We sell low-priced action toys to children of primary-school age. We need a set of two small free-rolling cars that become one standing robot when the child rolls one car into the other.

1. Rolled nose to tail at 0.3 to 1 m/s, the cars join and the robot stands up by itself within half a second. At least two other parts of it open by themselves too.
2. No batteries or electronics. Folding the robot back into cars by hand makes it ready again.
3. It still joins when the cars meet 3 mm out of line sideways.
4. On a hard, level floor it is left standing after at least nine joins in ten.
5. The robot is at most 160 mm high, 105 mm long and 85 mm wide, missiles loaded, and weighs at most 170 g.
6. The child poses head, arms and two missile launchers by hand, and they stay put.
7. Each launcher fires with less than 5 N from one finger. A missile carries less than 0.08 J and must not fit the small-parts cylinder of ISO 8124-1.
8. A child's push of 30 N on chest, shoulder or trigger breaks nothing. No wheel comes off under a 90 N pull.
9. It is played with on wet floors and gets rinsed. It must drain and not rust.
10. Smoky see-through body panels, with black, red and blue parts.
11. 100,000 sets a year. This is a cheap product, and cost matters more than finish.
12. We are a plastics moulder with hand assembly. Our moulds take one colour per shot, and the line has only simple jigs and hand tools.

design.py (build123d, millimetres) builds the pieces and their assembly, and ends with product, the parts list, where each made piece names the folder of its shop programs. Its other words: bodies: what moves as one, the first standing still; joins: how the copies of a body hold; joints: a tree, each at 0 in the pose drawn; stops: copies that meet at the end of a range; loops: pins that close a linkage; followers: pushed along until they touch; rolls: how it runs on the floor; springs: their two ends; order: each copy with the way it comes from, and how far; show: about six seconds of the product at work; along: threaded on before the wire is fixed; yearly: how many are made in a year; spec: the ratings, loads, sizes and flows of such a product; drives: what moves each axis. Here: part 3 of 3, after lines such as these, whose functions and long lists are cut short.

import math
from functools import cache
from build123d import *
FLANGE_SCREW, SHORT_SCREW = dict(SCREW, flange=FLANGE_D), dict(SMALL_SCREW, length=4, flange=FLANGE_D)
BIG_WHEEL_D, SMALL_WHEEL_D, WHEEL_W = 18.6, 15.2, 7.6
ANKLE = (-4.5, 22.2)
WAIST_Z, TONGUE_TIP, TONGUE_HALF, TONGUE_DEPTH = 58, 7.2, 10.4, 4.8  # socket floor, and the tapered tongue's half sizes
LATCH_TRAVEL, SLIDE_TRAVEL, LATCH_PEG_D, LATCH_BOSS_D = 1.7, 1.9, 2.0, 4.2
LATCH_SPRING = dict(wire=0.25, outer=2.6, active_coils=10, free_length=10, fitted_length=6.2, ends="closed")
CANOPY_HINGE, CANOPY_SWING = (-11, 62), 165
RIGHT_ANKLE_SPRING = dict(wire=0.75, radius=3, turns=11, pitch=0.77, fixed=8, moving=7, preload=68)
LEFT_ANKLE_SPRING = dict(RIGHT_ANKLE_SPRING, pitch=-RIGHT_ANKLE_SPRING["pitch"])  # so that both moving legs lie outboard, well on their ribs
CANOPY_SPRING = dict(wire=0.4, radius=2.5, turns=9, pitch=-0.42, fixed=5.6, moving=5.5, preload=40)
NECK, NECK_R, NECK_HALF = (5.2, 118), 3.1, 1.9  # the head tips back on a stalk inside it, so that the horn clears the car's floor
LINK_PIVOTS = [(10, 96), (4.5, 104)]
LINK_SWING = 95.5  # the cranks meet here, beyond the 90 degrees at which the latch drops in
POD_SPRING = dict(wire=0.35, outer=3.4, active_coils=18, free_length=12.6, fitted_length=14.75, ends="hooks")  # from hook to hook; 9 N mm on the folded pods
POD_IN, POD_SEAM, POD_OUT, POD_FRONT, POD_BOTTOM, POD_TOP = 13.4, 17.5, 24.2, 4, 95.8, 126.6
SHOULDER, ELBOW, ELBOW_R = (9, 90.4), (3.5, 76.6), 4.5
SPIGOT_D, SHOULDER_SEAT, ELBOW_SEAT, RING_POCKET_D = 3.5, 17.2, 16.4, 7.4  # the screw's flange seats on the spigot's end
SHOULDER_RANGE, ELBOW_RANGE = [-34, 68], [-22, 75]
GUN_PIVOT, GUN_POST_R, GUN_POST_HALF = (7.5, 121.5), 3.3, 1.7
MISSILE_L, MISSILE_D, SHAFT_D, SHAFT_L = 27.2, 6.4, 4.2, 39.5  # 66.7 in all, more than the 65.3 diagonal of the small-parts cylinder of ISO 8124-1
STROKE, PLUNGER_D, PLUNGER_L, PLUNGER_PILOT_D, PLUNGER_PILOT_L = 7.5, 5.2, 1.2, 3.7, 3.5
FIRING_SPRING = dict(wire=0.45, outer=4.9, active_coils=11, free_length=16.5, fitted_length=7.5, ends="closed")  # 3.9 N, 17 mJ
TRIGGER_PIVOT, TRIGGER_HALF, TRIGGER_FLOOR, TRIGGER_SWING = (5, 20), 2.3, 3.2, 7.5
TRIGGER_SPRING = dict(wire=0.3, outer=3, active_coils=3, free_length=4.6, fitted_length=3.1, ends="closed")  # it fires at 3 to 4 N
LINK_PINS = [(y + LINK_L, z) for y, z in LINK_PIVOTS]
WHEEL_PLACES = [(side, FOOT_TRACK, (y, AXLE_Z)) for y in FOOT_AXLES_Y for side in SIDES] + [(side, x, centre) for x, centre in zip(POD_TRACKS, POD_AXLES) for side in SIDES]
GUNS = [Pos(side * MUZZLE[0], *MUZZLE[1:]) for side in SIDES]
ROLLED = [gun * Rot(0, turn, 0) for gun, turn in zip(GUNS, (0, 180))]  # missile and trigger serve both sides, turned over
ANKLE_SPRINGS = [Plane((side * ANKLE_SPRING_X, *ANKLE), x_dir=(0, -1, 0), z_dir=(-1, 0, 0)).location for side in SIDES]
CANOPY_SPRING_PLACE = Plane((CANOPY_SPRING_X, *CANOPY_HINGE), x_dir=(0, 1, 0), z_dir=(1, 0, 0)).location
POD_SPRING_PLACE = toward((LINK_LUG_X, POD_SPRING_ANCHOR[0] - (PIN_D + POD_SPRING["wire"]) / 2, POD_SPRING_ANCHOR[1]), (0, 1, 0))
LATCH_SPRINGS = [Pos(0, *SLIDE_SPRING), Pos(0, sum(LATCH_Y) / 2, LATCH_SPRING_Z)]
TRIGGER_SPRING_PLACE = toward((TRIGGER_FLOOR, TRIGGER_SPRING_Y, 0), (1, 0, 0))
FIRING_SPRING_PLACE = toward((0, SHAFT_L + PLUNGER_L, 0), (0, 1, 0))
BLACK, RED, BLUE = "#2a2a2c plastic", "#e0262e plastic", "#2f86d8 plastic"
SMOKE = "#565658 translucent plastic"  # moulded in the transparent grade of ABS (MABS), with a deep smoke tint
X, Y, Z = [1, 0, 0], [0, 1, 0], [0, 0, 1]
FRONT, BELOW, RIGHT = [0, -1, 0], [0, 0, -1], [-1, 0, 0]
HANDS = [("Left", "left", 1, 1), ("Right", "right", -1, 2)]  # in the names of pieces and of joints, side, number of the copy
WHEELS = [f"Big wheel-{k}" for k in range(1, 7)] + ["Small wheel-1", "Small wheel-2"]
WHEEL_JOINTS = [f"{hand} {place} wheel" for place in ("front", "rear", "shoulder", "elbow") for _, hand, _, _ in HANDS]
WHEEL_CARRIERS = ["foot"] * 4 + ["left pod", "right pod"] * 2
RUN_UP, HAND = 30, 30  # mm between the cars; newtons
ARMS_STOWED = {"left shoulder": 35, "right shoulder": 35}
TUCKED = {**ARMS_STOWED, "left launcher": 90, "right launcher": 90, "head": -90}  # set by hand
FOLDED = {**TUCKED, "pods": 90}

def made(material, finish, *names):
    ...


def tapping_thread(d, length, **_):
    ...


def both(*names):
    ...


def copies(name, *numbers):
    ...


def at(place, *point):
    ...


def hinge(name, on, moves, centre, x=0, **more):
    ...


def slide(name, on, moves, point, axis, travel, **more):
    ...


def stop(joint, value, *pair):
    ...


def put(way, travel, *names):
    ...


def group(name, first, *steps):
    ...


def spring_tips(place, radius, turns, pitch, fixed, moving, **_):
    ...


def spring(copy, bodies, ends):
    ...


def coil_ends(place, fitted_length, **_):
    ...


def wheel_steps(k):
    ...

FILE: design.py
def side_bodies(Hand, hand, side, k):
    return {
        f"{hand} pod": [f"{Hand} pod inner-1", f"{Hand} pod outer-1", f"{Hand} shoulder fin-1", f"Pivot pin-{k}", *copies("Axle", 4 + k, 6 + k),
                        *copies("Screw", 8 + k, 10 + k), f"Short screw-{k}", f"Big ring-{k}", f"Small ring-{k}"],
        f"{hand} upper arm": [f"{Hand} upper arm-1"],
        f"{hand} forearm": [f"{Hand} forearm-1", f"Short screw-{2 + k}", f"Big ring-{2 + k}"],
        f"{hand} launcher": [f"{Hand} launcher outer-1", f"{Hand} launcher inner-1", f"Trigger pin-{k}", f"Trigger spring-{k}", f"Firing spring-{k}",
                             *copies("Small screw", k, 2 + k)],
        f"{hand} trigger": [f"Trigger-{k}"],
        f"{hand} plunger": [f"Plunger-{k}"],
        f"{hand} missile": [f"Missile-{k}"],
    }


def side_joins(Hand, hand, side, k):
    return [[f"{Hand} trim-1", "Foot shell-1", "glue"], [f"{Hand} tail fin-1", "Foot shell-1", "glue"], [f"Instep-{k}", "Foot shell-1", "glue"],
            [f"Seat-{k}", f"{Hand} leg shell-1", "glue"], [f"{Hand} lamp-1", "Chest-1", "glue"],
            [f"{Hand} shoulder fin-1", f"{Hand} pod outer-1", "glue"],
            *[[axle, "Foot shell-1", "press"] for axle in copies("Axle", k, 2 + k)],
            *[[axle, f"{Hand} pod outer-1", "press"] for axle in copies("Axle", 4 + k, 6 + k)],
            [f"Pivot pin-{k}", f"{Hand} pod outer-1", "press"], [f"Trigger pin-{k}", f"{Hand} launcher outer-1", "press"]]


def side_joints(Hand, hand, side, k):
    gun, launcher = ROLLED[k - 1], f"{hand} launcher"
    fired = {f"{hand} trigger": -TRIGGER_SWING}
    return [
        hinge(f"{hand} pod", "lower link", f"{hand} pod", LINK_PINS[0], side * POD_IN, range=[-LINK_SWING, 0]),
        hinge(f"{hand} shoulder", f"{hand} pod", f"{hand} upper arm", SHOULDER, side * SHOULDER_SEAT, range=SHOULDER_RANGE, holds_by=[f"Big ring-{k}", f"{Hand} upper arm-1"]),
        hinge(f"{hand} elbow", f"{hand} upper arm", f"{hand} forearm", ELBOW, side * ELBOW_SEAT, range=ELBOW_RANGE, holds_by=[f"Big ring-{2 + k}", f"{Hand} upper arm-1"]),
        hinge(launcher, f"{hand} pod", launcher, GUN_PIVOT, side * POD_SEAM, range=[0, 90], after=ARMS_STOWED, holds_by=[f"Small ring-{k}", f"{Hand} launcher inner-1"]),
        {"name": f"{hand} trigger", "type": "hinge", "on": launcher, "moves": f"{hand} trigger", "at": at(gun, *TRIGGER_PIVOT, 0), "axis": [0, 0, -side],
         "range": [-TRIGGER_SWING, 0]},
        slide(f"{hand} missile", launcher, f"{hand} missile", at(gun, 0, 0, 0), FRONT, [0, SHAFT_L + 5], after=fired, comes_out=True),
        slide(f"{hand} plunger", launcher, f"{hand} plunger", at(gun, 0, SHAFT_L, 0), FRONT, [0, STROKE]),
    ]


def side_stops(Hand, hand, side, k):
    arm, fist, pod, barrel = (f"{Hand} {name}-1" for name in ("upper arm", "forearm", "pod outer", "launcher outer"))
    return [*[stop(f"{hand} shoulder", angle, arm, pod) for angle in SHOULDER_RANGE], *[stop(f"{hand} elbow", angle, fist, arm) for angle in ELBOW_RANGE],
            *[stop(f"{hand} launcher", angle, barrel, pod) for angle in (0, 90)],
            *[stop(f"{hand} trigger", angle, f"Trigger-{k}", barrel) for angle in (-TRIGGER_SWING, 0)], stop(f"{hand} plunger", STROKE, f"Plunger-{k}", barrel)]


def side_springs(Hand, hand, side, k):
    return [spring(f"{Hand} ankle spring-1", ("foot", "leg"), spring_tips(ANKLE_SPRINGS[k - 1], **(LEFT_ANKLE_SPRING if side > 0 else RIGHT_ANKLE_SPRING))),
            spring(f"Trigger spring-{k}", (f"{hand} launcher", f"{hand} trigger"), coil_ends(ROLLED[k - 1] * TRIGGER_SPRING_PLACE, **TRIGGER_SPRING)),
            spring(f"Firing spring-{k}", (f"{hand} plunger", f"{hand} launcher"), coil_ends(GUNS[k - 1] * FIRING_SPRING_PLACE, **FIRING_SPRING))]


def pod_steps(Hand, hand, side, k):
    """A pod is built whole, with its launcher, arm and wheels, and then screwed to the links."""
    out, inside = [side, 0, 0], [-side, 0, 0]
    launcher = group(f"{hand} launcher", f"{Hand} launcher inner-1", put(out, 10, f"Plunger-{k}"), put(out, 10, f"Firing spring-{k}"),
                     put(out, 12, f"{Hand} launcher outer-1"), put(inside, 14, *copies("Small screw", k, 2 + k)), put(FRONT, 45, f"Missile-{k}"),
                     put(out, 8, f"Trigger spring-{k}"), put(out, 10, f"Trigger-{k}"), put(Z, 14, f"Trigger pin-{k}"))
    arm = group(f"{hand} arm", f"{Hand} forearm-1", put(inside, 6, f"Big ring-{2 + k}"), put(inside, 10, f"{Hand} upper arm-1"), put(inside, 10, f"Short screw-{2 + k}"))
    # Ring and launcher are threaded on the pin, and closing the pod squeezes the ring along its axis
    inner = group(f"{hand} pod inner", f"{Hand} pod inner-1", put(inside, 12, f"Pivot pin-{k}"), put(out, 10, f"Small ring-{k}"), launcher, put(out, 12, f"@{hand} launcher"))
    pod = group(f"{hand} pod", f"{Hand} pod outer-1", put(out, 12, f"{Hand} shoulder fin-1"), *wheel_steps(4 + k), *wheel_steps(6 + k),
                put(inside, 8, f"Big ring-{k}"), arm, put(inside, 12, f"@{hand} arm"), put(inside, 12, f"Short screw-{k}"),
                inner, put(inside, 12, f"@{hand} pod inner"), put(inside, 12, *copies("Screw", 8 + k, 10 + k)))
    return [pod, put(out, 15, f"@{hand} pod"), put(out, 20, *copies("Flange screw", k, 2 + k))]


def each_side(listed):
    return [entry for hand in HANDS for entry in listed(*hand)]


def each_hand(*moves):
    return {f"{hand} {joint}": value for joint, value in moves for _, hand, _, _ in HANDS}


def run_up(gap):
    """The upper car stands this far behind the lower one, and has rolled there on its own wheels."""
    return {"waist": gap, **each_hand(("shoulder wheel", -math.degrees(2 * gap / BIG_WHEEL_D)), ("elbow wheel", -math.degrees(2 * gap / SMALL_WHEEL_D)))}


LEG_STEPS = [
    put(RIGHT, 14, "Left ankle spring-1", "Canopy spring-1", "Magnet-1", "Release slide-1"), put(RIGHT, 10, "Latch spring-1"),
    group("right leg shell", "Right leg shell-1", put(X, 14, "Right ankle spring-1")), put(RIGHT, 15, "@right leg shell"), put(RIGHT, 20, *copies("Screw", 4, 5)),
    put(FRONT, 8, *copies("Seat", 1, 2)), put(Z, 12, "Canopy-1"), put(RIGHT, 24, "Hinge pin-1"),
]
TORSO_STEPS = [
    put(FRONT, 8, "Left lamp-1", "Right lamp-1", "Nose wing-1"),
    group("pod latch", "Pod latch-1", put(Y, 10, "Magnet-2")), put(Y, 15, "@pod latch"), put(Y, 12, "Latch spring-2"),
    put(Y, 25, "Pod spring-1"), put(RIGHT, 12, "Pivot pin-3"),
    put(Y, 15, "Pod link-1"), put(Y, 15, "Pod link-2"),  # the spring's hook stands out of the open chest; it takes the lower link's eye and draws that link into its saddles
    {"put": ["Back-1"], "path": [[0, 11, 0], [0, 0, -4], [0, 25, 0]]}, put(Y, 20, *copies("Screw", 6, 7, 8)),
    put(RIGHT, 6, "Small ring-3"), group("head", "Head-1", put(FRONT, 8, "Mask-1")), put(Z, 15, "@head"), put(RIGHT, 14, "Neck pin-1"),
]

product = {
    "name": "Combining robot cars",
    "yearly": 100000,
    "pieces": {
        **made("zinc", "#47474a paint", "Chassis"),
        **made("ABS", SMOKE, "Foot shell", "Canopy", "Nose wing", *both("tail fin", "pod inner", "pod outer", "launcher outer", "launcher inner")),
        **made("ABS", BLACK, "Big wheel", "Small wheel", "Chest", "Back", "Head", *both("leg shell", "upper arm", "forearm")),
        **made("ABS", RED, "Claws", "Instep", "Seat", "Mask", *both("lamp")),
        **made("ABS", BLUE, *both("trim", "shoulder fin")),
        **made("PP", RED, "Missile"),
        **made("acetal (POM)", "#2f55b8 plastic", "Release slide", "Trigger"),
        **made("acetal (POM)", BLACK, "Pod latch", "Pod link", "Plunger"),
        **made("acetal (POM)", "#a8a6a2 plastic", "Hub"),
        **made("cold-heading steel C10C", "nickel", "Axle", "Ankle pin", "Hinge pin", "Pivot pin"),
        **made("stainless spring steel 301", "stainless steel", *both("ankle spring"), "Canopy spring", "Latch spring", "Pod spring", "Firing spring", "Trigger spring"),
        "Screw": {"bought": "TAPPING 2x6"},
        "Small screw": {"bought": "TAPPING 1.7x5"},
        "Flange screw": {"bought": "flange-head screw for plastics 2 x 6, flange 5", "finish": "zinc steel", "threads": [tapping_thread(**FLANGE_SCREW)]},
        "Short screw": {"bought": "flange-head screw for plastics 1.7 x 4, flange 5", "finish": "zinc steel", "threads": [tapping_thread(**SHORT_SCREW)]},
        "Neck pin": {"bought": "grooved pin ISO 8745 2 x 10, half-length taper grooves", "material": "stainless steel 303", "finish": "stainless steel"},
        "Big ring": {"bought": "ORING 3.5x1.5", "material": "silicone"},
        "Small ring": {"bought": "ORING 2x1.5", "material": "silicone"},
        "Magnet": {"bought": "neodymium block magnet 10 x 5 x 4, N42, nickel plated", "finish": "nickel", "grams": 1.5},
        "Trigger pin": {"bought": "grooved pin ISO 8740 1.5 x 8", "material": "stainless steel 303", "finish": "stainless steel"},
    },
    "bodies": {
        "foot": ["Chassis-1", "Foot shell-1"],
        **{name: [WHEELS[k], f"Hub-{k + 1}"] for k, name in enumerate(WHEEL_JOINTS)},
        "leg": ["Left leg shell-1", "Right leg shell-1", "Canopy spring-1", "Latch spring-1", "Magnet-1", *copies("Seat", 1, 2), *copies("Screw", 4, 5)],
        "release slide": ["Release slide-1"],
        "canopy": ["Canopy-1", "Hinge pin-1"],
        "torso": ["Chest-1", "Back-1", "Left lamp-1", "Right lamp-1", "Nose wing-1", "Pivot pin-3", "Latch spring-2", "Pod spring-1", "Small ring-3",
                  *copies("Screw", 6, 7, 8)],
        "pod latch": ["Pod latch-1", "Magnet-2"],
        "head": ["Head-1", "Mask-1", "Neck pin-1"],
        "lower link": ["Pod link-1", *copies("Flange screw", 1, 2)],
        "upper link": ["Pod link-2", *copies("Flange screw", 3, 4)],
        **side_bodies(*HANDS[0]),
        **side_bodies(*HANDS[1]),
    },
    "joins": [
        ["Ankle pin-1", "Foot shell-1", "press"], ["Hinge pin-1", "Canopy-1", "press"], ["Neck pin-1", "Head-1", "press"], ["Pivot pin-3", "Chest-1", "press"],
        ["Claws-1", "Foot shell-1", "glue"], ["Magnet-2", "Pod latch-1", "snap"], ["Nose wing-1", "Chest-1", "glue"], ["Mask-1", "Head-1", "glue"],
        *each_side(side_joins),
    ],
    "joints": [
        hinge("ankle", "foot", "leg", ANKLE, range=[-90, 0], after=FOLDED),
        slide("release slide", "leg", "release slide", [0, 0, WAIST_Z], Z, [0, SLIDE_TRAVEL]),
        hinge("canopy", "leg", "canopy", CANOPY_HINGE, range=[0, CANOPY_SWING]),
        slide("waist", "leg", "torso", [0, 0, WAIST_Z], Z, [0, RUN_UP], comes_out=True, holds_by=copies("Magnet", 1, 2)),
        slide("pod latch", "torso", "pod latch", [0, 0, WAIST_Z], Z, [0, LATCH_TRAVEL], holds_by=copies("Magnet", 1, 2)),
        hinge("head", "torso", "head", NECK, range=[-90, 0], holds_by=["Small ring-3", "Neck pin-1"]),
        hinge("pods", "torso", "lower link", LINK_PIVOTS[0], range=[0, LINK_SWING]),
        hinge("upper link", "torso", "upper link", LINK_PIVOTS[1], range=[0, LINK_SWING]),
        *each_side(side_joints),
        *[hinge(name, carrier, name, centre, side * x) for name, carrier, (side, x, centre) in zip(WHEEL_JOINTS, WHEEL_CARRIERS, WHEEL_PLACES)],
    ],
    "loops": [{"between": ["upper link", f"{hand} pod"], "at": [side * POD_IN, *LINK_PINS[1]], "axis": X} for _, hand, side, _ in HANDS],
    "stops": [
        stop("ankle", 0, "Left leg shell-1", "Foot shell-1"), stop("ankle", -90, "Left leg shell-1", "Chassis-1"),
        *[stop("release slide", z, "Release slide-1", "Left leg shell-1") for z in (0, SLIDE_TRAVEL)],
        *[stop("canopy", angle, "Canopy-1", "Left leg shell-1") for angle in (0, CANOPY_SWING)],
        stop("waist", 0, "Back-1", "Left leg shell-1"),
        *[stop("pod latch", z, "Pod latch-1", "Chest-1") for z in (0, LATCH_TRAVEL)],
        *[stop("head", angle, "Head-1", "Back-1") for angle in (-90, 0)],
        stop("pods", 0, "Left pod inner-1", "Back-1"), stop("pods", LINK_SWING, "Pod link-2", "Pod link-1"),
        *each_side(side_stops),
    ],
    "followers": [{"joint": "release slide", "between": ["Release slide-1", "Chest-1"], "toward": 1},
                  *[{"joint": f"{hand} plunger", "between": [f"Plunger-{k}", f"Missile-{k}"], "toward": 1} for _, hand, _, k in HANDS]],
    "springs": [
        spring("Canopy spring-1", ("leg", "canopy"), spring_tips(CANOPY_SPRING_PLACE, **CANOPY_SPRING)),
        spring("Latch spring-1", ("leg", "release slide"), coil_ends(LATCH_SPRINGS[0], **LATCH_SPRING)),
        spring("Latch spring-2", ("torso", "pod latch"), coil_ends(LATCH_SPRINGS[1], **LATCH_SPRING)),
        spring("Pod spring-1", ("torso", "lower link"), coil_ends(POD_SPRING_PLACE, **POD_SPRING)),
        *each_side(side_springs),
    ],
    "rolls": {"along": FRONT, "wheels": [[name, wheel] for name, wheel in zip(WHEEL_JOINTS[:4], WHEELS)]},
    "order": [
        {"put": ["Chassis-1"]}, put(Z, 10, "Claws-1"), put(Z, 20, "Foot shell-1"), put(BELOW, 15, *copies("Screw", 1, 2, 3)),
        put(Z, 10, "Left tail fin-1", "Right tail fin-1", *copies("Instep", 1, 2)), put(Z, 12, "Left trim-1", "Right trim-1"),
        group("leg", "Left leg shell-1", *LEG_STEPS), put(Z, 20, "@leg"), put(X, 40, "Ankle pin-1"),  # a jig winds the springs' legs back meanwhile
        *[step for k in range(1, 5) for step in wheel_steps(k)],
        group("upper car", "Chest-1", *TORSO_STEPS, *each_side(pod_steps)), put(Z, 40, "@upper car"),
    ],
    "show": [
        {"move": {**ARMS_STOWED, "canopy": CANOPY_SWING}, "seconds": 0.5},
        {"move": TUCKED, "seconds": 0.5},
        {"move": {"pods": 90}, "seconds": 0.4},
        {"move": {"ankle": -90}, "seconds": 0.6},
        {"move": {**run_up(RUN_UP), "pod latch": LATCH_TRAVEL}, "seconds": 0.7},
        {"move": run_up(0), "seconds": 0.4},
        {"move": {"pod latch": 0}, "seconds": 0.1},
        {"move": {"ankle": 0, "canopy": 0}, "seconds": 0.5},
        {"move": {"pods": 0}, "seconds": 0.3},
        {"move": {"head": 0, **each_hand(("launcher", 0))}, "seconds": 0.7},
        {"move": {"roll": 40, **each_hand(("shoulder", -30), ("elbow", -15))}, "seconds": 0.9},
        {"move": each_hand(("trigger", -TRIGGER_SWING)), "seconds": 0.2},
        {"move": each_hand(("missile", SHAFT_L + 5)), "seconds": 0.5},
    ],
    "drives": [],  # no motors, cells or cables: springs, magnets and the child's hand move it
    "spec": {
        "size": [93, 76, 145],
        "grams": 150,
        "loads": [  # a child's hand, and the toy standard's pull on a wheel
            {"on": "Chest-1", "newtons": HAND, "way": BELOW},
            {"on": "Left shoulder fin-1", "newtons": HAND, "way": BELOW},
            {"joint": "left trigger", "newtons": HAND},
            {"on": "Big wheel-1", "newtons": 90, "way": X},
        ],
    },
}
